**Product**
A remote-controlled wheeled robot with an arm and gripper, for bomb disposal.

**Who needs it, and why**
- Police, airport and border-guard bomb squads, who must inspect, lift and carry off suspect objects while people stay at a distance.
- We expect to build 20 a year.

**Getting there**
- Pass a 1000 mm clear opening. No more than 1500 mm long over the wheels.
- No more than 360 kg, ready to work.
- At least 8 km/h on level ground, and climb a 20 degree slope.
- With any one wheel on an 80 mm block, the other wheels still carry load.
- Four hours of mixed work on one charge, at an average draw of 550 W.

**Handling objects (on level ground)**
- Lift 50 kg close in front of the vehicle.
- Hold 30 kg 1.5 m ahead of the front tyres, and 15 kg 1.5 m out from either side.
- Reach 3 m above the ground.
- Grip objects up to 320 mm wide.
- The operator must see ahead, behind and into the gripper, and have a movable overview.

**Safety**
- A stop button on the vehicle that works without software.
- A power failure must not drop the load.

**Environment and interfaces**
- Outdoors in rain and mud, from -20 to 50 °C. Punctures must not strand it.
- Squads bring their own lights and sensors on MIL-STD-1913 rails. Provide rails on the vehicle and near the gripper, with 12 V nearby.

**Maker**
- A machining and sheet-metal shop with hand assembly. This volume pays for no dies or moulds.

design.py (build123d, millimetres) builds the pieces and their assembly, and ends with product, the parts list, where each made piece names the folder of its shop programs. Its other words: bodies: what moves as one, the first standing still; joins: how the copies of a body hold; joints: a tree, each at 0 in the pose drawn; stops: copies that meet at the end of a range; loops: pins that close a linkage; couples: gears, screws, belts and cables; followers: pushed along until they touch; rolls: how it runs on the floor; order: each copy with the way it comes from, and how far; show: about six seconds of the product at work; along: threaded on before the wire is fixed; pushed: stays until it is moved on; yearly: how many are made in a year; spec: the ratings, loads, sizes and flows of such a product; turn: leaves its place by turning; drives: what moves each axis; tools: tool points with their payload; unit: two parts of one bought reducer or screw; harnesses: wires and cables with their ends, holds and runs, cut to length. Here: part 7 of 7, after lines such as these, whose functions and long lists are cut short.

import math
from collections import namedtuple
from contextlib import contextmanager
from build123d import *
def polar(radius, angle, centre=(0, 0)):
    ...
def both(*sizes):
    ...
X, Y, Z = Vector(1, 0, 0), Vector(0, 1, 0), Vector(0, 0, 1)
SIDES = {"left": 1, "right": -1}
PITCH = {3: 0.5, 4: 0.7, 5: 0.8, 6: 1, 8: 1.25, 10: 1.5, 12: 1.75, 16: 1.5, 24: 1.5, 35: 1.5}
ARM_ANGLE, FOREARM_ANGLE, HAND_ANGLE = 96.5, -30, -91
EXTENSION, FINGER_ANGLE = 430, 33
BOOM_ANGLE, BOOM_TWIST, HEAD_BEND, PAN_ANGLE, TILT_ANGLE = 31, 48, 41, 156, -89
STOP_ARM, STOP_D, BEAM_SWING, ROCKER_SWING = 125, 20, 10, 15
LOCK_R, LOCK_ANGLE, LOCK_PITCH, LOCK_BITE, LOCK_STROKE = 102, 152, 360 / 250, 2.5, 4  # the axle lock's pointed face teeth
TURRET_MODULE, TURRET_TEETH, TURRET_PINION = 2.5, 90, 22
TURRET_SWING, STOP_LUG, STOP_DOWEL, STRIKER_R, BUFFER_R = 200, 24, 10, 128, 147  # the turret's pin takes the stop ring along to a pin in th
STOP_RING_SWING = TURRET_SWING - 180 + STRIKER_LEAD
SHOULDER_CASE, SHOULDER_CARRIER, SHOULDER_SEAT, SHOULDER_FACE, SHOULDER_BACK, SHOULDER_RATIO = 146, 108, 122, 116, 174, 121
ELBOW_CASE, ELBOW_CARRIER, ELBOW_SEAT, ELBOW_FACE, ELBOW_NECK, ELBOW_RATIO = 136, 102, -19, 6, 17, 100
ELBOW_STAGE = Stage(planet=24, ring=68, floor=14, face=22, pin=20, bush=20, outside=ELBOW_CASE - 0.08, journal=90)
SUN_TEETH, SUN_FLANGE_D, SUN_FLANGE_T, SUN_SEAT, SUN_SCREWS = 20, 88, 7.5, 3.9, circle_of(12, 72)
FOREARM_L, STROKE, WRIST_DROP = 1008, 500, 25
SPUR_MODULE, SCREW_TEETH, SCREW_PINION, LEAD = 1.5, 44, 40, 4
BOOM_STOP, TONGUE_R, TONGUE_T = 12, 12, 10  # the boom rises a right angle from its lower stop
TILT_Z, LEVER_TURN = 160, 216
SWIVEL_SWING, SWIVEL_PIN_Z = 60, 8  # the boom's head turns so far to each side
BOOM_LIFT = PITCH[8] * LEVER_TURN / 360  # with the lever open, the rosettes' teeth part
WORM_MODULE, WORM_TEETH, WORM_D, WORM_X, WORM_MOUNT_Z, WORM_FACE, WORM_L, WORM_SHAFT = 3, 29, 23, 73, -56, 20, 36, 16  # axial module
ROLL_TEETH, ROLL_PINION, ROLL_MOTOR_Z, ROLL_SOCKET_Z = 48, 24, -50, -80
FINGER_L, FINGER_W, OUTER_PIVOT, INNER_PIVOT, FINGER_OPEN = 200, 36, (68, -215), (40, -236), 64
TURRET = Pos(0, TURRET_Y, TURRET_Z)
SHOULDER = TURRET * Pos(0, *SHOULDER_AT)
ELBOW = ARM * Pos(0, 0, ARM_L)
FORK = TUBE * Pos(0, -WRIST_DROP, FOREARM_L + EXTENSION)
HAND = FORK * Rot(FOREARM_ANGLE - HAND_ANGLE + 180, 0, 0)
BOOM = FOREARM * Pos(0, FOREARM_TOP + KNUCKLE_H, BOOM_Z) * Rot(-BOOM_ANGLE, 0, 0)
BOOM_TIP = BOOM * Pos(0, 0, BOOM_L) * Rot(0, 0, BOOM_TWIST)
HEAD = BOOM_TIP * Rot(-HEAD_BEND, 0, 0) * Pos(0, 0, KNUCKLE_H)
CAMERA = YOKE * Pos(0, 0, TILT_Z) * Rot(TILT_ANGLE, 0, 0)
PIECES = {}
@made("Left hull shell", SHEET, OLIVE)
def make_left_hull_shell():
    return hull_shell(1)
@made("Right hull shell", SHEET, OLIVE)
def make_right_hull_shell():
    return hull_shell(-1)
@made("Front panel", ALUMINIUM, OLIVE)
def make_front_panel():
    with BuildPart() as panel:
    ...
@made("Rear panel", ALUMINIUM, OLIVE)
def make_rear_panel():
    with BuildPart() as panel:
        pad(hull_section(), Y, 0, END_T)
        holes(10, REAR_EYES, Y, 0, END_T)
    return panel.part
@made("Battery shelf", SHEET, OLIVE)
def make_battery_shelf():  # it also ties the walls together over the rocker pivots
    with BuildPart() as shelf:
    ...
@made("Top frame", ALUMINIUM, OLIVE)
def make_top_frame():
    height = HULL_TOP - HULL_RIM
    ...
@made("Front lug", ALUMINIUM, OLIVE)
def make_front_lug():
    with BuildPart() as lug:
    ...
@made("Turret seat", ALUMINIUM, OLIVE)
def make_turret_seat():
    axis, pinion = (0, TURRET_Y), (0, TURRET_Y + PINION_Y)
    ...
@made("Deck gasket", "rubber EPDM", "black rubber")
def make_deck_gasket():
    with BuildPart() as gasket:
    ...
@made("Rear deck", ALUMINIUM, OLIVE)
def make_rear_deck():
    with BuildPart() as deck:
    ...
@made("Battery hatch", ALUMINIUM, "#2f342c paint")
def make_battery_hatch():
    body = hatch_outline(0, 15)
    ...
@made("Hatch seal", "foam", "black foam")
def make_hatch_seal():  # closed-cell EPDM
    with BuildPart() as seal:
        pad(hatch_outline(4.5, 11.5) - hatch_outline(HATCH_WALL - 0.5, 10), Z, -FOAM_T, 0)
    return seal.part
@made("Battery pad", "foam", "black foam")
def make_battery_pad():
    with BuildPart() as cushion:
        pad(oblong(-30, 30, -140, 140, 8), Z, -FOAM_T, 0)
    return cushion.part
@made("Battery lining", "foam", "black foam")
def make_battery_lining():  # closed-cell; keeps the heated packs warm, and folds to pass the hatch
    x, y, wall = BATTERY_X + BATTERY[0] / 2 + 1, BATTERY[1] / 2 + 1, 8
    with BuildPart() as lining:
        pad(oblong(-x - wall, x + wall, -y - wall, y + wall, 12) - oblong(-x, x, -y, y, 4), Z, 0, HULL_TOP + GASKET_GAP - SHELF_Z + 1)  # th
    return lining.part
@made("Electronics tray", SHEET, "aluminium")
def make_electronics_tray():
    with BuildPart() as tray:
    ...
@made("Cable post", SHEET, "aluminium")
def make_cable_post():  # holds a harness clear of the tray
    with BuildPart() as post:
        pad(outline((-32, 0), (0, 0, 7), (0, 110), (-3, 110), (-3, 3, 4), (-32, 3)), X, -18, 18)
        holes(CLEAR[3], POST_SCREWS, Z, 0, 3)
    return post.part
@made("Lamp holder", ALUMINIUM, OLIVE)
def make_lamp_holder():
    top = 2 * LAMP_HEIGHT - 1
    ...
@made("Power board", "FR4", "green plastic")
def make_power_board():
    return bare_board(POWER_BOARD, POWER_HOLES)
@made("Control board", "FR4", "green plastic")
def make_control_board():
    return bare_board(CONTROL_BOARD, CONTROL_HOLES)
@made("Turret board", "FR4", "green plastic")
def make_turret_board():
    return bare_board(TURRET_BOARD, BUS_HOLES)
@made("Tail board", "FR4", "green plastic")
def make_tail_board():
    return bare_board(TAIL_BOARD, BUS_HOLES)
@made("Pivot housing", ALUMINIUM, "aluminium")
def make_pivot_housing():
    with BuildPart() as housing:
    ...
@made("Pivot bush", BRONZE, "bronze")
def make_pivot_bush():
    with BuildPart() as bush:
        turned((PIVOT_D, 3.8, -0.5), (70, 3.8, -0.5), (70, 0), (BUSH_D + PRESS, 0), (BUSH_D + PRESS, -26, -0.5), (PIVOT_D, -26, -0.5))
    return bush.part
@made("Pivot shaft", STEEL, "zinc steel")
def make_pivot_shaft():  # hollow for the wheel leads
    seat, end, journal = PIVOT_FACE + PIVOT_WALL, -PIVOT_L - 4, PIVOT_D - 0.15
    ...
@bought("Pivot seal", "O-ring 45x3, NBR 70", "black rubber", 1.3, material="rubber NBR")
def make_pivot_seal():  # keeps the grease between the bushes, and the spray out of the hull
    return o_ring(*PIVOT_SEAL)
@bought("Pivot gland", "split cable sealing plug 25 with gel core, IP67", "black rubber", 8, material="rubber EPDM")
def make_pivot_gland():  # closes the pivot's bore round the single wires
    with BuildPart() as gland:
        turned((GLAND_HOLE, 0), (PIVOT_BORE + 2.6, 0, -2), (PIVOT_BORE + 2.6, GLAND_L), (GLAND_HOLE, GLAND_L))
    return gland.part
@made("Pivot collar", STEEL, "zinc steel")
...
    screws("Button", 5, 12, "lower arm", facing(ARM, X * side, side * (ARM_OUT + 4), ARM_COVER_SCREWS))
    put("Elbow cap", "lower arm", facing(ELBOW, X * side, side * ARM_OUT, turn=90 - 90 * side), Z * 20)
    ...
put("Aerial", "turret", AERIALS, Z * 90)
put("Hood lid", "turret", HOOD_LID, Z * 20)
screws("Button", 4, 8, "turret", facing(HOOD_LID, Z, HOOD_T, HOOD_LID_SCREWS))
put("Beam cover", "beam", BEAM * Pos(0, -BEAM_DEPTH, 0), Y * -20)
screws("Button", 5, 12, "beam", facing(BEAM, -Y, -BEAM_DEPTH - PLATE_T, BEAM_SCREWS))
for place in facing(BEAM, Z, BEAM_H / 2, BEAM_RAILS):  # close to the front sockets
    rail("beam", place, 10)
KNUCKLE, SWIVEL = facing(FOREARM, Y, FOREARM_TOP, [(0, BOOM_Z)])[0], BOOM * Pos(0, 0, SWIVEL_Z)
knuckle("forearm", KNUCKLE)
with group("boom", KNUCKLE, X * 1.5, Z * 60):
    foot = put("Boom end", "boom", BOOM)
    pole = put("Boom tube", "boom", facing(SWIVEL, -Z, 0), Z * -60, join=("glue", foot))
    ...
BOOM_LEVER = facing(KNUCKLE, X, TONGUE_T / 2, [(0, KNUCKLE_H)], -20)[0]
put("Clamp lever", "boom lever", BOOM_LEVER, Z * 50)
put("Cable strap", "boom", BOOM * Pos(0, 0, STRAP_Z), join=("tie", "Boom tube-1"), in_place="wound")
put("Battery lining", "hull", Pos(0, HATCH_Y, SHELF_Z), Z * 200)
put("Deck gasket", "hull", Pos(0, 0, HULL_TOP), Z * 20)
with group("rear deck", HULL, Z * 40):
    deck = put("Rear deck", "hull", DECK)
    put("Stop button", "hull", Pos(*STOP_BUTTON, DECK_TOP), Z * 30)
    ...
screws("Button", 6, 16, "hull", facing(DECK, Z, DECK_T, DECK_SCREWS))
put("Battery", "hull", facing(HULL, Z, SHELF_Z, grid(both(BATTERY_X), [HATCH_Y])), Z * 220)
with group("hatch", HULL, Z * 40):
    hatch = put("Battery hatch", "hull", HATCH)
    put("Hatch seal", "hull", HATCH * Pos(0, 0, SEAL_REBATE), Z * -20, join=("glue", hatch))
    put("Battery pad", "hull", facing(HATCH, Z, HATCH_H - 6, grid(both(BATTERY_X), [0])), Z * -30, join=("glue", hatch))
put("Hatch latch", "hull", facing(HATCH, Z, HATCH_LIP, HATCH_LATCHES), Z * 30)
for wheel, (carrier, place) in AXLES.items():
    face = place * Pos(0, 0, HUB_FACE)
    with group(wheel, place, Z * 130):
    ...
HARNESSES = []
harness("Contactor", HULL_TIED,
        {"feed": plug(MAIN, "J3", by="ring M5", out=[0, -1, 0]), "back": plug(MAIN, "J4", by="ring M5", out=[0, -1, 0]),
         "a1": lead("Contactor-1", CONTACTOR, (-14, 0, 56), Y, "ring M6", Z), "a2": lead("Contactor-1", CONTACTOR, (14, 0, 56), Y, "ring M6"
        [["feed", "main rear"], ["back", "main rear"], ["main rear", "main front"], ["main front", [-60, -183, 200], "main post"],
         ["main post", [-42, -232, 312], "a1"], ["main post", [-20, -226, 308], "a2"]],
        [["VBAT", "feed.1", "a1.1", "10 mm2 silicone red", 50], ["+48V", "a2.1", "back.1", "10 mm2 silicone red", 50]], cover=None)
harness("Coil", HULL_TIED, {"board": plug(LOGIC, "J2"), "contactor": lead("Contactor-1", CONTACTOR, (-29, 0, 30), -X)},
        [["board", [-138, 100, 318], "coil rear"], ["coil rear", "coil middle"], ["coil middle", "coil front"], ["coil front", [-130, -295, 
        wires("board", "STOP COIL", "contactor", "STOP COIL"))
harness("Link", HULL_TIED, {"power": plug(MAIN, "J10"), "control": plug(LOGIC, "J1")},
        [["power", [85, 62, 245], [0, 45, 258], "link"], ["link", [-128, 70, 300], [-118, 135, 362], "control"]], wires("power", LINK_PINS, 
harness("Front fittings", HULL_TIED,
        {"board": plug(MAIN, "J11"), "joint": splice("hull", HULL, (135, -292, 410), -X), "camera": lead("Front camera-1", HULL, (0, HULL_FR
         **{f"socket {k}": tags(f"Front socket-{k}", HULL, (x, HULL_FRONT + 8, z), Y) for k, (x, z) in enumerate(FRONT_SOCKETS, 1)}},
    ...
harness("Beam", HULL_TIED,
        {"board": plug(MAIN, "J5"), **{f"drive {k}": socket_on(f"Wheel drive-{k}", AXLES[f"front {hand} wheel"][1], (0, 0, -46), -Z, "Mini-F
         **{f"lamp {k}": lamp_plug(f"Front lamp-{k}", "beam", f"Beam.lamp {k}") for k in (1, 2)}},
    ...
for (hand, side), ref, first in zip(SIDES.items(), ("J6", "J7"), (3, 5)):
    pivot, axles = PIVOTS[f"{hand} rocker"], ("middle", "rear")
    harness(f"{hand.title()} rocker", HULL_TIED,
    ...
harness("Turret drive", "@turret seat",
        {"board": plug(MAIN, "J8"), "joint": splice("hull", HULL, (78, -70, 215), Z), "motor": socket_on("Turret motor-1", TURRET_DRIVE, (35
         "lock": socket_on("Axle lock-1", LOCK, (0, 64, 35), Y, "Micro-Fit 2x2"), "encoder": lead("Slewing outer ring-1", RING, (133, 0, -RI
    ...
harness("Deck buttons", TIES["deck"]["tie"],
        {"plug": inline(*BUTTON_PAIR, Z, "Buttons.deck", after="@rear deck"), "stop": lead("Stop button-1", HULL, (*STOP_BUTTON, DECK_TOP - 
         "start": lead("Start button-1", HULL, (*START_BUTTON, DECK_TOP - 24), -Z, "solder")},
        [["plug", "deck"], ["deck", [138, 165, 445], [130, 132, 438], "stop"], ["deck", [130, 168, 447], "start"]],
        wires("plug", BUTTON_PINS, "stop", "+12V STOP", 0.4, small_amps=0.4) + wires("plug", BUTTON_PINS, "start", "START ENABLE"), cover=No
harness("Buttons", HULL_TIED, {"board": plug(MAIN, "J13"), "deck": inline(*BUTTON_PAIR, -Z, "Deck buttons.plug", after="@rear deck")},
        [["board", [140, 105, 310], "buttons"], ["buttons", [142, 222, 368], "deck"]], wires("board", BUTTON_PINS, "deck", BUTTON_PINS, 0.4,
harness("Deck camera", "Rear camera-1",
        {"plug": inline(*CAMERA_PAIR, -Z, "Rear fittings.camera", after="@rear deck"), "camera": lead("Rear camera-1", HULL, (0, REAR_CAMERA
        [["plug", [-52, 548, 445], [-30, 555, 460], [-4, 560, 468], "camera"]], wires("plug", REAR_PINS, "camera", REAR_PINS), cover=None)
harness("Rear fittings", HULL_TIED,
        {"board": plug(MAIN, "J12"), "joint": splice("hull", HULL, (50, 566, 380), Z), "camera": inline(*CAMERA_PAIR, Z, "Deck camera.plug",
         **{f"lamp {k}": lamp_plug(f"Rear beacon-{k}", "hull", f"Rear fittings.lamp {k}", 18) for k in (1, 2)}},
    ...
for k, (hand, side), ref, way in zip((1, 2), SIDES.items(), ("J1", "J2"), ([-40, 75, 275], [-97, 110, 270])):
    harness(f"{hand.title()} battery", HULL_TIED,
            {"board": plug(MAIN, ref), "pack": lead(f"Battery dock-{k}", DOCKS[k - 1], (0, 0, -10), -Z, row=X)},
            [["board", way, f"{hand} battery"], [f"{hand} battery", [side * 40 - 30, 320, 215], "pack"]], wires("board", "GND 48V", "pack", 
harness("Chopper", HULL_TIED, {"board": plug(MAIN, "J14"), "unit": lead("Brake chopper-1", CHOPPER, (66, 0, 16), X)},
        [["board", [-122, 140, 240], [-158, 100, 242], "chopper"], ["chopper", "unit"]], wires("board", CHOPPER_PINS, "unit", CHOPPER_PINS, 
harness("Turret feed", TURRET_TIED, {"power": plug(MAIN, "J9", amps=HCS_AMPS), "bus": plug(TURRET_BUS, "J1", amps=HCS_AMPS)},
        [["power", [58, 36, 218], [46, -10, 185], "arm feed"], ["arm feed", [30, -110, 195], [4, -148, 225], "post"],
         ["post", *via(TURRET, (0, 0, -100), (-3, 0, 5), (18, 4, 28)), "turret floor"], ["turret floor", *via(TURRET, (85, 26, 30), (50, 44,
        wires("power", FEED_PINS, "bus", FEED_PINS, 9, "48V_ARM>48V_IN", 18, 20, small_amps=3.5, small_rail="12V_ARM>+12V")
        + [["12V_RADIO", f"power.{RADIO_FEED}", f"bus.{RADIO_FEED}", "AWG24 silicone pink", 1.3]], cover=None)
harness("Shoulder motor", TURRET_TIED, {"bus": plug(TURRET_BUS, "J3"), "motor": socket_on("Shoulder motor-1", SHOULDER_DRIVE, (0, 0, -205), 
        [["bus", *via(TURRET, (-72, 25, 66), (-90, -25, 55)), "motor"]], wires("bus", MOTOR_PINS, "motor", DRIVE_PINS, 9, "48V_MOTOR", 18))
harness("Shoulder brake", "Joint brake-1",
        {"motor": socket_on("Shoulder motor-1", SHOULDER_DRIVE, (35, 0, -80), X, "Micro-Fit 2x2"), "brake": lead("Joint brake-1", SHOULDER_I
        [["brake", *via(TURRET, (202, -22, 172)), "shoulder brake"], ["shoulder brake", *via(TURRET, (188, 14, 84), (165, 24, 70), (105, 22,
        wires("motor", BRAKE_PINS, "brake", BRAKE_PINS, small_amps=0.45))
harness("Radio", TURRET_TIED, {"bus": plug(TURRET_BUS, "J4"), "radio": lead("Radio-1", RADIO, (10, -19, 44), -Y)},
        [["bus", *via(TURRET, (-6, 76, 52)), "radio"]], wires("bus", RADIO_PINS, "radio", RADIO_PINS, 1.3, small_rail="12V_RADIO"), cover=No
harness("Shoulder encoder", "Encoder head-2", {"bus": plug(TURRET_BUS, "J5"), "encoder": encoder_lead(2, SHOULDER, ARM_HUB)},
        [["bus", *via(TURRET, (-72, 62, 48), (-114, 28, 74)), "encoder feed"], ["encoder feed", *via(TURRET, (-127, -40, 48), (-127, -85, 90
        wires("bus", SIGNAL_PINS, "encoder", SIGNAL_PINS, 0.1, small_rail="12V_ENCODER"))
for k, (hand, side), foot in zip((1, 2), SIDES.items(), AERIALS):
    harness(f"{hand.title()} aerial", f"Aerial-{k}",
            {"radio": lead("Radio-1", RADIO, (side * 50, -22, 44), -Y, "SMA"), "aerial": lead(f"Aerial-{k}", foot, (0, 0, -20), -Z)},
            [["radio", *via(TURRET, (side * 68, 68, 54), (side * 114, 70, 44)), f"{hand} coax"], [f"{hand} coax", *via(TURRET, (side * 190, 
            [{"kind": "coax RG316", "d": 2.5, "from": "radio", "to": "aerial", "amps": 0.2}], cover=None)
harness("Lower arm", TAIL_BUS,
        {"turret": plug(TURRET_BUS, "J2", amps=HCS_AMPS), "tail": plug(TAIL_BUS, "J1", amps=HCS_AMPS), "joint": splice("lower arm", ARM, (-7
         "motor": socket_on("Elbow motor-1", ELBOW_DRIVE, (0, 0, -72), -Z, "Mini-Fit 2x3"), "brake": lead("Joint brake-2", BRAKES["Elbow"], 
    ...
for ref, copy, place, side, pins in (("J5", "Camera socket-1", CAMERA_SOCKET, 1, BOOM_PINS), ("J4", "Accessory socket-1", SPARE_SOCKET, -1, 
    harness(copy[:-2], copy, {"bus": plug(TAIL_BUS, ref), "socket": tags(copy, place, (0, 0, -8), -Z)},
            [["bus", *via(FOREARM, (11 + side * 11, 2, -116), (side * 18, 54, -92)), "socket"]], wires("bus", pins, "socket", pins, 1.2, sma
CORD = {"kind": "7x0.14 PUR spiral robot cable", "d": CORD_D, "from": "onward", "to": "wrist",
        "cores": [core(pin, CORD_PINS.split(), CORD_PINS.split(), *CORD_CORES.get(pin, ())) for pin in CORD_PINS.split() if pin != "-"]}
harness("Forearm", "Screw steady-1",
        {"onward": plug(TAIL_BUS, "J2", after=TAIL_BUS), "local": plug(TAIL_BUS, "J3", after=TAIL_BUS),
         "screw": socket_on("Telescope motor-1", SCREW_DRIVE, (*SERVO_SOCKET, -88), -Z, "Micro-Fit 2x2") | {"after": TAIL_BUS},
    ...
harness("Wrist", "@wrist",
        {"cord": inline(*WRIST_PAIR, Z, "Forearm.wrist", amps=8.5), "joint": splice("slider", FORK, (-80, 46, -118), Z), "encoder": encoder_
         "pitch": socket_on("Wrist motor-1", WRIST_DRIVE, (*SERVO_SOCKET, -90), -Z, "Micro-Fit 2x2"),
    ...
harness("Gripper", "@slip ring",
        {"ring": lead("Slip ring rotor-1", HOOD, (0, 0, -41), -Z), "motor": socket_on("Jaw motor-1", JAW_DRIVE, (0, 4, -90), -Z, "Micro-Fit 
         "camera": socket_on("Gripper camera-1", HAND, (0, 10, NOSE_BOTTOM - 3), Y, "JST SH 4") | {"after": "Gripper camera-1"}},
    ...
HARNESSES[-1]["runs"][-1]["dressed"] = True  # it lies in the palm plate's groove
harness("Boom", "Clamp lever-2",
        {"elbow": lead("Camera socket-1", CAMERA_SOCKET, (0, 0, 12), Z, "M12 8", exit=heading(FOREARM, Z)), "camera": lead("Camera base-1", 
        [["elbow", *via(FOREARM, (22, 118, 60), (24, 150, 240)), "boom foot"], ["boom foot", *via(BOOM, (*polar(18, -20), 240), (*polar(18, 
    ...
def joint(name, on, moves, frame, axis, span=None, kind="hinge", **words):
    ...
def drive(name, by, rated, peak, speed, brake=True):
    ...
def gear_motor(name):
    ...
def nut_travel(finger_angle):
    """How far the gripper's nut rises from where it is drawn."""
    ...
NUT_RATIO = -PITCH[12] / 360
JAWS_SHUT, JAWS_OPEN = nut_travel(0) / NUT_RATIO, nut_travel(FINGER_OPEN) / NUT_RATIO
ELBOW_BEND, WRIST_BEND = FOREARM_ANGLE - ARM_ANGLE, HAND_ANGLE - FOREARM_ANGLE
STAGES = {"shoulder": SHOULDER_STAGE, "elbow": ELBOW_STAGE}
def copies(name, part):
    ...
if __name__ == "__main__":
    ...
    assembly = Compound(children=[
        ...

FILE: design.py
        *copies("Elbow reducer case", make_elbow_reducer_case()),  # Elbow reducer case
        *copies("Elbow reducer output", make_elbow_reducer_output()),  # Elbow reducer output
        *copies("Elbow reducer input", make_elbow_reducer_input()),  # Elbow reducer input
        *copies("Input key", make_input_key()),  # Input key
        *copies("Elbow housing", make_elbow_housing()),  # Elbow housing
        *copies("Grommet", make_grommet()),  # Grommet
        *copies("Forearm lid", make_forearm_lid()),  # Forearm lid
        *copies("Belly cover", make_belly_cover()),  # Belly cover
        *copies("Breather", make_breather()),  # Breather
        *copies("Tail cover", make_tail_cover()),  # Tail cover
        *copies("Outer tube", make_outer_tube()),  # Outer tube
        *copies("Tube screw", make_tube_screw()),  # Tube screw
        *copies("Guide bush", make_guide_bush()),  # Guide bush
        *copies("Wiper", make_wiper()),  # Wiper
        *copies("Guide key", make_guide_key()),  # Guide key
        *copies("Sliding tube", make_sliding_tube()),  # Sliding tube
        *copies("Guide ring", make_guide_ring()),  # Guide ring
        *copies("Guide piston", make_guide_piston()),  # Guide piston
        *copies("Lead screw", make_lead_screw()),  # Lead screw
        *copies("Lead nut", make_lead_nut()),  # Lead nut
        *copies("Stop collar", make_stop_collar()),  # Stop collar
        *copies("Stop buffer", make_stop_buffer()),  # Stop buffer
        *copies("Cable lance", make_cable_lance()),  # Cable lance
        *copies("Cord sleeve", make_cord_sleeve()),  # Cord sleeve
        *copies("Lance holder", make_lance_holder()),  # Lance holder
        *copies("Screw steady", make_screw_steady()),  # Screw steady
        *copies("Cord grip", make_cord_grip()),  # Cord grip
        *copies("Cord clamp", make_cord_clamp()),  # Cord clamp
        *copies("Thrust plate", make_thrust_plate()),  # Thrust plate

        *copies("Screw gear", make_screw_gear()),  # Screw gear
        *copies("Screw pinion", make_screw_pinion()),  # Screw pinion
        *copies("Screw bearing outer ring", make_screw_bearing_outer_ring()),  # Screw bearing outer ring
        *copies("Screw bearing inner ring", make_screw_bearing_inner_ring()),  # Screw bearing inner ring
        *copies("Circlip", make_circlip()),  # Circlip
        *copies("Telescope motor", make_telescope_motor()),  # Telescope motor
        *copies("Telescope motor shaft", make_telescope_motor_shaft()),  # Telescope motor shaft
        *copies("Boom knuckle", make_boom_knuckle()),  # Boom knuckle
        *copies("Boom end", make_boom_end()),  # Boom end
        *copies("Rosette", make_rosette()),  # Rosette
        *copies("Boom tube", make_boom_tube()),  # Boom tube
        *copies("Upper boom tube", make_upper_boom_tube()),  # Upper boom tube
        *copies("Swivel collar", make_swivel_collar()),  # Swivel collar
        *copies("Cable strap", make_cable_strap()),  # Cable strap
        *copies("Wing screw", make_wing_screw()),  # Wing screw
        *copies("Clamp lever", make_clamp_lever()),  # Clamp lever
        *copies("Camera base", make_camera_base()),  # Camera base
        *copies("Camera yoke", make_camera_yoke()),  # Camera yoke
        *copies("Camera head", make_camera_head()),  # Camera head
        *copies("Left fork cheek", make_left_fork_cheek()),  # Left fork cheek
        *copies("Right fork cheek", make_right_fork_cheek()),  # Right fork cheek
        *copies("Left fork cover", make_left_fork_cover()),  # Left fork cover
        *copies("Right fork cover", make_right_fork_cover()),  # Right fork cover
        *copies("Fork web", make_fork_web()),  # Fork web
        *copies("Tube clamp", make_tube_clamp()),  # Tube clamp
        *copies("Wrist shaft", make_wrist_shaft()),  # Wrist shaft
        *copies("Wheel shim", make_wheel_shim()),  # Wheel shim
        *copies("Clutch cone", make_clutch_cone()),  # Clutch cone
        *copies("Worm wheel", make_worm_wheel()),  # Worm wheel
        *copies("Worm", make_worm()),  # Worm
        *copies("Worm bearing outer ring", make_worm_bearing_outer_ring()),  # Worm bearing outer ring
        *copies("Worm bearing inner ring", make_worm_bearing_inner_ring()),  # Worm bearing inner ring
        *copies("Worm bush", make_worm_bush()),  # Worm bush
        *copies("Worm cap", make_worm_cap()),  # Worm cap
        *copies("Wrist motor mount", make_wrist_motor_mount()),  # Wrist motor mount
        *copies("Pressure sleeve", make_pressure_sleeve()),  # Pressure sleeve
        *copies("Sleeve seal", make_sleeve_seal()),  # Sleeve seal
        *copies("Star nut", make_star_nut()),  # Star nut
        *copies("Wrist motor", make_wrist_motor()),  # Wrist motor
        *copies("Wrist motor shaft", make_wrist_motor_shaft()),  # Wrist motor shaft
        *copies("Roll housing", make_roll_housing()),  # Roll housing
        *copies("Roll housing cover", make_roll_housing_cover()),  # Roll housing cover
        *copies("Roll floor", make_roll_floor()),  # Roll floor
        *copies("Roll hood", make_roll_hood()),  # Roll hood
        *copies("Roll collar", make_roll_collar()),  # Roll collar
        *copies("Bearing spacer", make_bearing_spacer()),  # Bearing spacer
        *copies("Roll spindle", make_roll_spindle()),  # Roll spindle
        *copies("Roll gear", make_roll_gear()),  # Roll gear
        *copies("Roll pinion", make_roll_pinion()),  # Roll pinion
        *copies("Roll motor", make_roll_motor()),  # Roll motor
        *copies("Roll motor shaft", make_roll_motor_shaft()),  # Roll motor shaft
        *copies("Slip ring stator", make_slip_ring_stator()),  # Slip ring stator
        *copies("Slip ring rotor", make_slip_ring_rotor()),  # Slip ring rotor
        *copies("Nut ring", make_nut_ring()),  # Nut ring
        *copies("Slip ring driver", make_slip_ring_driver()),  # Slip ring driver
        *copies("Rotor coupling", make_rotor_coupling()),  # Rotor coupling
        *copies("Jaw motor", make_jaw_motor()),  # Jaw motor
        *copies("Jaw motor shaft", make_jaw_motor_shaft()),  # Jaw motor shaft
        *copies("Gripper screw", make_gripper_screw()),  # Gripper screw
        *copies("Gripper nut", make_gripper_nut()),  # Gripper nut
        *copies("Thrust bearing seat", make_thrust_bearing_seat()),  # Thrust bearing seat
        *copies("Thrust bearing washer", make_thrust_bearing_washer()),  # Thrust bearing washer
        *copies("Opening bearing seat", make_opening_bearing_seat()),  # Opening bearing seat
        *copies("Opening bearing washer", make_opening_bearing_washer()),  # Opening bearing washer
        *copies("Gripper base", make_gripper_base()),  # Gripper base
        *copies("Palm plate", make_palm_plate()),  # Palm plate
        *copies("Gripper nose", make_gripper_nose()),  # Gripper nose
        *copies("Gripper camera", make_gripper_camera()),  # Gripper camera
        *copies("Outer finger link", make_outer_finger_link()),  # Outer finger link
        *copies("Inner finger link", make_inner_finger_link()),  # Inner finger link
        *copies("Jaw", make_jaw()),  # Jaw
        *copies("Jaw pad", make_jaw_pad()),  # Jaw pad
        *copies("Jaw facing", make_jaw_facing()),  # Jaw facing
        *copies("Palm pin", make_palm_pin()),  # Palm pin
        *copies("Jaw pin", make_jaw_pin()),  # Jaw pin
        *copies("Link bush", make_link_bush()),  # Link bush
        *copies("Clinch nut", make_clinch_nut()),  # Clinch nut
        *copies("Worm washer", make_worm_washer()),  # Worm washer
        *copies("Button screw M3x6, thread lock", make_button_screw(3, 6)),  # Button screw M3x6, thread lock
        *copies("Button screw M3x10, thread lock", make_button_screw(3, 10)),  # Button screw M3x10, thread lock
        *copies("Button screw M3x12, thread lock", make_button_screw(3, 12)),  # Button screw M3x12, thread lock
        *copies("Button screw M4x8, thread lock", make_button_screw(4, 8)),  # Button screw M4x8, thread lock
        *copies("Button screw M4x10, thread lock", make_button_screw(4, 10)),  # Button screw M4x10, thread lock
        *copies("Button screw M4x12, thread lock", make_button_screw(4, 12)),  # Button screw M4x12, thread lock
        *copies("Button screw M4x16, thread lock", make_button_screw(4, 16)),  # Button screw M4x16, thread lock
        *copies("Button screw M5x8, thread lock", make_button_screw(5, 8)),  # Button screw M5x8, thread lock
        *copies("Button screw M5x10, thread lock", make_button_screw(5, 10)),  # Button screw M5x10, thread lock
        *copies("Button screw M5x12, thread lock", make_button_screw(5, 12)),  # Button screw M5x12, thread lock
        *copies("Button screw M5x16, thread lock", make_button_screw(5, 16)),  # Button screw M5x16, thread lock
        *copies("Button screw M5x25, thread lock", make_button_screw(5, 25)),  # Button screw M5x25, thread lock
        *copies("Button screw M6x10, thread lock", make_button_screw(6, 10)),  # Button screw M6x10, thread lock
        *copies("Button screw M6x16, thread lock", make_button_screw(6, 16)),  # Button screw M6x16, thread lock
        *copies("Button screw M8x12, thread lock", make_button_screw(8, 12)),  # Button screw M8x12, thread lock
        *copies("Button screw M8x16, thread lock", make_button_screw(8, 16)),  # Button screw M8x16, thread lock
        *copies("Button screw M8x20, thread lock", make_button_screw(8, 20)),  # Button screw M8x20, thread lock
        *copies("Cap screw M3x6, thread lock", make_cap_screw(3, 6)),  # Cap screw M3x6, thread lock
        *copies("Cap screw M3x8, thread lock", make_cap_screw(3, 8)),  # Cap screw M3x8, thread lock
        *copies("Cap screw M3x10, thread lock", make_cap_screw(3, 10)),  # Cap screw M3x10, thread lock
        *copies("Cap screw M3x12, thread lock", make_cap_screw(3, 12)),  # Cap screw M3x12, thread lock
        *copies("Cap screw M3x16, thread lock", make_cap_screw(3, 16)),  # Cap screw M3x16, thread lock
        *copies("Cap screw M4x8, thread lock", make_cap_screw(4, 8)),  # Cap screw M4x8, thread lock
        *copies("Cap screw M4x10, thread lock", make_cap_screw(4, 10)),  # Cap screw M4x10, thread lock
        *copies("Cap screw M4x12, thread lock", make_cap_screw(4, 12)),  # Cap screw M4x12, thread lock
        *copies("Cap screw M4x16, thread lock", make_cap_screw(4, 16)),  # Cap screw M4x16, thread lock
        *copies("Cap screw M4x20, thread lock", make_cap_screw(4, 20)),  # Cap screw M4x20, thread lock
        *copies("Cap screw M4x25, thread lock", make_cap_screw(4, 25)),  # Cap screw M4x25, thread lock
        *copies("Cap screw M4x40, thread lock", make_cap_screw(4, 40)),  # Cap screw M4x40, thread lock
        *copies("Cap screw M5x12, thread lock", make_cap_screw(5, 12)),  # Cap screw M5x12, thread lock
        *copies("Cap screw M5x16, thread lock", make_cap_screw(5, 16)),  # Cap screw M5x16, thread lock
        *copies("Cap screw M5x20, thread lock", make_cap_screw(5, 20)),  # Cap screw M5x20, thread lock
        *copies("Cap screw M5x25, thread lock", make_cap_screw(5, 25)),  # Cap screw M5x25, thread lock
        *copies("Cap screw M5x35, thread lock", make_cap_screw(5, 35)),  # Cap screw M5x35, thread lock
        *copies("Cap screw M6x10, thread lock", make_cap_screw(6, 10)),  # Cap screw M6x10, thread lock
        *copies("Cap screw M6x20, thread lock", make_cap_screw(6, 20)),  # Cap screw M6x20, thread lock
        *copies("Cap screw M6x35, thread lock", make_cap_screw(6, 35)),  # Cap screw M6x35, thread lock
        *copies("Cap screw M6x40, thread lock", make_cap_screw(6, 40)),  # Cap screw M6x40, thread lock
        *copies("Cap screw M6x70, thread lock", make_cap_screw(6, 70)),  # Cap screw M6x70, thread lock
        *copies("Cap screw M8x16, thread lock", make_cap_screw(8, 16)),  # Cap screw M8x16, thread lock
        *copies("Cap screw M8x20, thread lock", make_cap_screw(8, 20)),  # Cap screw M8x20, thread lock
        *copies("Cap screw M8x25, thread lock", make_cap_screw(8, 25)),  # Cap screw M8x25, thread lock
        *copies("Cap screw M8x45, thread lock", make_cap_screw(8, 45)),  # Cap screw M8x45, thread lock
        *copies("Cap screw M8x60, thread lock", make_cap_screw(8, 60)),  # Cap screw M8x60, thread lock
        *copies("Cap screw M8x65, thread lock", make_cap_screw(8, 65)),  # Cap screw M8x65, thread lock
        *copies("Cap screw M10x25, thread lock", make_cap_screw(10, 25)),  # Cap screw M10x25, thread lock
        *copies("Sun flange screw M6x10, thread lock", make_button_screw(6, 10)),  # Sun flange screw M6x10, thread lock
        *copies("Dowel 3x20", make_dowel(3, 20)),  # Dowel 3x20
        *copies("Dowel 4x16", make_dowel(4, 16)),  # Dowel 4x16
        *copies("Dowel 4x20", make_dowel(4, 20)),  # Dowel 4x20
        *copies("Dowel 6x16", make_dowel(6, 16)),  # Dowel 6x16
        *copies("Dowel 8x16", make_dowel(8, 16)),  # Dowel 8x16
        *copies("Dowel 8x36", make_dowel(8, 36)),  # Dowel 8x36
        *copies("Dowel 10x16", make_dowel(10, 16)),  # Dowel 10x16
        *copies("Insert M4x8", make_insert(4, 8)),  # Insert M4x8
    ])

product = {
    "name": "Six-wheeled bomb disposal robot with telescopic arm and gripper",
    "yearly": 20,

    "pieces": PIECES,
    "bodies": BODIES,
    "joins": JOINS,
    "joints": [
        # Beam and rockers swing freely: the load that moves them is the ground under the wheels
        joint("front beam", "hull", "beam", PIVOTS["beam"], Z, [-BEAM_SWING, BEAM_SWING], holds_by="load"),
        *(joint(f"{hand} rocker", "hull", f"{hand} rocker", PIVOTS[f"{hand} rocker"], Z, [-ROCKER_SWING, ROCKER_SWING], holds_by="load") for hand in SIDES),
        *(joint(wheel, carrier, wheel, Pos(place.position), X) for wheel, (carrier, place) in AXLES.items()),
        joint("axle lock", "hull", "lock bolt", LOCK, -Y, [0, LOCK_STROKE], "slide"),
        joint("turret", "hull", "turret", TURRET, Z, [-TURRET_SWING, TURRET_SWING]),
        joint("stop ring", "hull", "stop ring", STOP_RING, Z, [-STOP_RING_SWING, STOP_RING_SWING]),
        joint("turret pinion", "hull", "turret pinion", TURRET_DRIVE, Z),
        joint("shoulder", "turret", "lower arm", SHOULDER, -X, [-33 - ARM_ANGLE, 187 - ARM_ANGLE]),
        joint("shoulder input", "turret", "shoulder input", SHOULDER_INPUT, -Z),
        joint("shoulder motor", "turret", "shoulder motor", SHOULDER_DRIVE, -Z),
        joint("shoulder idler", "turret", "shoulder idler", IDLERS["shoulder"], -Z),
        joint("elbow", "lower arm", "forearm", ELBOW, -X, [-162 - ELBOW_BEND, 58 - ELBOW_BEND]),
        joint("elbow input", "lower arm", "elbow input", ELBOW_INPUT, -Z),
        joint("elbow motor", "lower arm", "elbow motor", ELBOW_DRIVE, -Z),
        joint("elbow idler", "lower arm", "elbow idler", IDLERS["elbow"], -Z),
        joint("shoulder sun", "turret", "shoulder sun", SHOULDER * Pos(SHOULDER_SEAT, 0, 0), -X),
        joint("elbow sun", "lower arm", "elbow sun", ELBOW, -X),
        *(joint(f"{name} planet {k}", link, f"{name} planet {k}", place, -Z)
          for name, link in (("shoulder", "turret"), ("elbow", "lower arm")) for k, place in enumerate(PLACES[f"{name.title()} planet"], 1)),
        joint("telescope", "forearm", "slider", PISTON, Z, [-EXTENSION, STROKE - EXTENSION], "slide"),
        joint("lead screw", "forearm", "lead screw", THRUST, Z),
        joint("screw pinion", "forearm", "screw pinion", SCREW_DRIVE, -Z),
        joint("wrist", "slider", "hand", FORK, -X, [-117 - WRIST_BEND, 103 - WRIST_BEND]),
        joint("worm", "slider", "worm", WORM, Z),
        joint("gripper roll", "hand", "gripper", COLLAR, Z),
        joint("roll pinion", "hand", "roll pinion", ROLL_DRIVE, -Z),
        joint("jaws", "gripper", "gripper screw", JAW_DRIVE, -Z, [JAWS_SHUT, JAWS_OPEN]),
        joint("gripper nut", "gripper", "gripper nut", HAND * Pos(0, 0, LEVER_AT[1]), Z, [nut_travel(FINGER_OPEN), nut_travel(0)], "slide"),
        *(joint(f"{hand} {which} link", "gripper", f"{hand} {which} link", link_place(hand, pivot), -Y)
          for hand in SIDES for which, pivot in (("inner", INNER_PIVOT), ("outer", OUTER_PIVOT))),
        *(joint(f"{hand} jaw", f"{hand} outer link", f"{hand} jaw", jaw_place(hand), Y) for hand in SIDES),
        joint("boom lever", "forearm", "boom lever", BOOM_LEVER, Z, [0, LEVER_TURN], "screw", pitch=PITCH[8], holds_by=["Clamp lever-2", "Boom end-1"]),
        joint("boom", "forearm", "boom", BOOM, -X, {"slide": [-BOOM_LIFT, 0], "turn": [BOOM_STOP - BOOM_ANGLE, BOOM_STOP + 90 - BOOM_ANGLE]}, "turn-slide",
              after={"boom lever": LEVER_TURN, "boom.slide": -BOOM_LIFT}, holds_by=["Rosette-1", "Rosette-2"]),
        joint("boom swivel", "boom", "upper boom", SWIVEL, Z, [-SWIVEL_SWING - BOOM_TWIST, SWIVEL_SWING - BOOM_TWIST], holds_by=["Swivel collar-1", "Upper boom tube-1"]),
        joint("head", "upper boom", "head", BOOM_TIP, -X, {"slide": [-BOOM_LIFT, 0], "turn": [-BOOM_STOP - HEAD_BEND, 90 - BOOM_STOP - HEAD_BEND]}, "turn-slide",
              after={"head lever": LEVER_TURN, "head.slide": -BOOM_LIFT}, holds_by=["Rosette-3", "Rosette-4"]),
        joint("head lever", "head", "head lever", HEAD_LEVER, Z, [0, LEVER_TURN], "screw", pitch=PITCH[8], holds_by=["Clamp lever-1", "Boom end-2"]),
        joint("camera pan", "head", "camera yoke", HEAD, Z, [-180, 180]),
        joint("camera tilt", "camera yoke", "camera", CAMERA, X, [-130 - TILT_ANGLE, 50 - TILT_ANGLE]),
    ],
    "stops": [{"joint": name, "at": at, "between": [swings, f"Stop pin-{2 * k + 1}"]}
              for k, (name, swings, swing) in enumerate((("front beam", BEAM_BOX, BEAM_SWING), ("left rocker", "Rocker-1", ROCKER_SWING), ("right rocker", "Rocker-2", ROCKER_SWING)))
              for at in both(swing)]
             + [{"joint": "stop ring", "at": at, "between": ["Stop ring-1", f"Dowel {STOP_DOWEL}x16-{k}"]} for k, at in enumerate(both(STOP_RING_SWING), 1)]
             + [{"joint": "axle lock", "at": LOCK_STROKE, "between": ["Lock dog-1", "Lock sector-1"]}]
             + [{"joint": "boom.turn", "at": at + BOOM_STOP - BOOM_ANGLE, "between": ["Boom end-1", "Boom knuckle-1"]} for at in (0, 90)]
             + [{"joint": "boom.slide", "at": 0, "between": ["Rosette-2", "Rosette-1"]}, {"joint": "boom.slide", "at": -BOOM_LIFT, "between": ["Boom end-1", "Clamp lever-2"]}]
             + [{"joint": "boom swivel", "at": at - BOOM_TWIST, "between": ["Upper boom tube-1", SWIVEL_PIN]} for at in both(SWIVEL_SWING)]
             + [{"joint": "head.turn", "at": at - BOOM_STOP - HEAD_BEND, "between": ["Boom knuckle-2", "Boom end-2"]} for at in (0, 90)]
             + [{"joint": "head.slide", "at": 0, "between": ["Rosette-4", "Rosette-3"]}, {"joint": "head.slide", "at": -BOOM_LIFT, "between": ["Clamp lever-1", "Boom end-2"]}],
    "followers": [{"joint": "stop ring", "between": ["Stop ring-1", STRIKER_PIN], "pushed": True}],
    "loops": [
        *({"between": [f"{hand} inner link", f"{hand} jaw"], "at": point(link_place(hand, INNER_PIVOT), z=-FINGER_L), "axis": heading(HAND, Y)} for hand in SIDES),
        *({"between": ["gripper nut", f"{hand} inner link"], "type": "slot", "at": point(frame, LEVER_AT[0], 0, LEVER_AT[1]), "axis": heading(HAND, Y), "along": heading(frame, X)}
          for hand, frame in FINGERS.items()),
    ],
    "couples": [
        {"follows": "turret pinion", "drive": "turret", "ratio": -TURRET_TEETH / TURRET_PINION, "between": ["Turret pinion-1", "Turret gear-1"]},
        *({"follows": f"{name} planet {k}", "drive": name, "ratio": stage.ring / stage.planet, "between": [f"{name.title()} planet-{k}", f"{name.title()} ring gear-1"]}
          for name, stage in STAGES.items() for k in range(1, 5)),
        *({"follows": f"{name} sun", "drive": f"{name} planet 1", "ratio": -stage.planet / SUN_TEETH, "between": [f"{name.title()} sun-1", f"{name.title()} planet-1"]}
          for name, stage in STAGES.items()),
        {"follows": "shoulder input", "drive": "shoulder sun", "ratio": SHOULDER_RATIO, "between": ["Shoulder reducer input-1", "Shoulder reducer output-1"], "unit": True},
        {"follows": "shoulder motor", "drive": "shoulder input", "between": ["Motor pulley-1", "Reducer pulley-1"], "belt": "Shoulder belt-1"},
        {"follows": "elbow input", "drive": "elbow sun", "ratio": -ELBOW_RATIO - (ELBOW_RATIO + 1) * SUN_TEETH / ELBOW_STAGE.ring,  # the reducer's case turns too
         "between": ["Elbow reducer input-1", "Elbow reducer output-1"], "unit": True},
        {"follows": "elbow motor", "drive": "elbow input", "between": ["Motor pulley-2", "Reducer pulley-2"], "belt": "Elbow belt-1"},
        *({"follows": f"{name} idler", "drive": f"{name} input", "between": [f"Idler pulley-{k}", f"Reducer pulley-{k}"], "belt": f"{name.title()} belt-1", "crossed": True}
          for k, name in enumerate(IDLERS, 1)),
        {"follows": "lead screw", "drive": "telescope", "ratio": -360 / LEAD, "between": ["Lead screw-1", "Lead nut-1"], "unit": True},
        {"follows": "screw pinion", "drive": "lead screw", "ratio": -SCREW_TEETH / SCREW_PINION, "between": ["Screw pinion-1", "Screw gear-1"]},
        {"follows": "worm", "drive": "wrist", "ratio": WORM_TEETH, "between": ["Worm-1", "Worm wheel-1"]},
        {"follows": "roll pinion", "drive": "gripper roll", "ratio": -ROLL_TEETH / ROLL_PINION, "between": ["Roll pinion-1", "Roll gear-1"]},
        {"follows": "gripper nut", "drive": "jaws", "ratio": NUT_RATIO, "between": ["Gripper nut-1", "Gripper screw-1"]},
    ],
    "rolls": {"along": [0, -1, 0], "wheels": [[wheel, f"Tyre-{k}"] for k, wheel in enumerate(AXLES, 1)]},
    "drives": [  # the screws of jaws and axle lock lock themselves, and the camera is held by its servos
        *(drive(wheel, [f"Wheel drive-{k}", f"Wheel hub-{k}"], 55, 110, 750) for k, wheel in enumerate(AXLES, 1)),
        drive("axle lock", ["Axle lock-1", "Lock bolt-1"], 2000, 3000, 2, brake=False),
        drive("turret", gear_motor("Turret"), 300, 500, 20),
        drive("shoulder", gear_motor("Shoulder"), 1400, 1900, 10),
        drive("elbow", gear_motor("Elbow"), 900, 1300, 12),
        drive("telescope", gear_motor("Telescope"), 2000, 3000, 45),
        drive("wrist", gear_motor("Wrist"), 170, 250, 16),
        drive("gripper roll", gear_motor("Roll"), 30, 45, 90),
        drive("jaws", gear_motor("Jaw"), 7, 10, 540, brake=False),
        drive("camera pan", ["Camera base-1", "Camera yoke-1"], 2, 3, 60, brake=False),
        drive("camera tilt", ["Camera yoke-1", "Camera head-1"], 2, 3, 60, brake=False),
    ],
    # The rated 30 kg holds out to 2200 from the turret's axis, ahead; it is 15 kg to the side and 50 kg folded
    # Slewed past 120 degrees the hull tips about the free rockers' pivot, so there it is 30 kg to 1000, 15 kg to 1400 and 5 kg to 2200: 0.6 of the tipping load
    # The arm's own weight tips it too, so there the controller counts the reach of the load or of the wrist's axis, whichever is further, and holds that axis within 1750
    # The controller weighs the load by the shoulder's current, and slews and reaches out only within that chart, and aside only with the axle locked
    "tools": [{"on": "Gripper nose-1", "at": point(HAND, z=polar(FINGER_L, FINGER_ANGLE - 90, OUTER_PIVOT)[1] - 85), "payload_kg": 30}],  # midway between the pads
    "harnesses": HARNESSES,
    "order": STEPS[0],
    "show": [
        {"move": {"jaws": 0.7 * JAWS_SHUT, "camera tilt": 12}, "seconds": 0.8},
        {"move": {"elbow": 42, "wrist": -25, "telescope": -330, "camera pan": 40}, "seconds": 1.4},
        {"move": {"roll": -400}, "seconds": 0.9},
        {"move": {"turret": 75, "gripper roll": 90, "camera pan": -20}, "seconds": 1.3},
        {"move": {"shoulder": -42, "elbow": 55, "wrist": -14, "telescope": 60}, "seconds": 1.3},
        {"move": {"jaws": 0.5 * JAWS_OPEN}, "seconds": 0.8},
    ],
    "spec": {"grams": 320000, "size": [880, None, None], "volts": 48, "watts": 550, "run_hours": 4, "use": "vehicle, outdoor", "celsius": [-20, 50]},
}
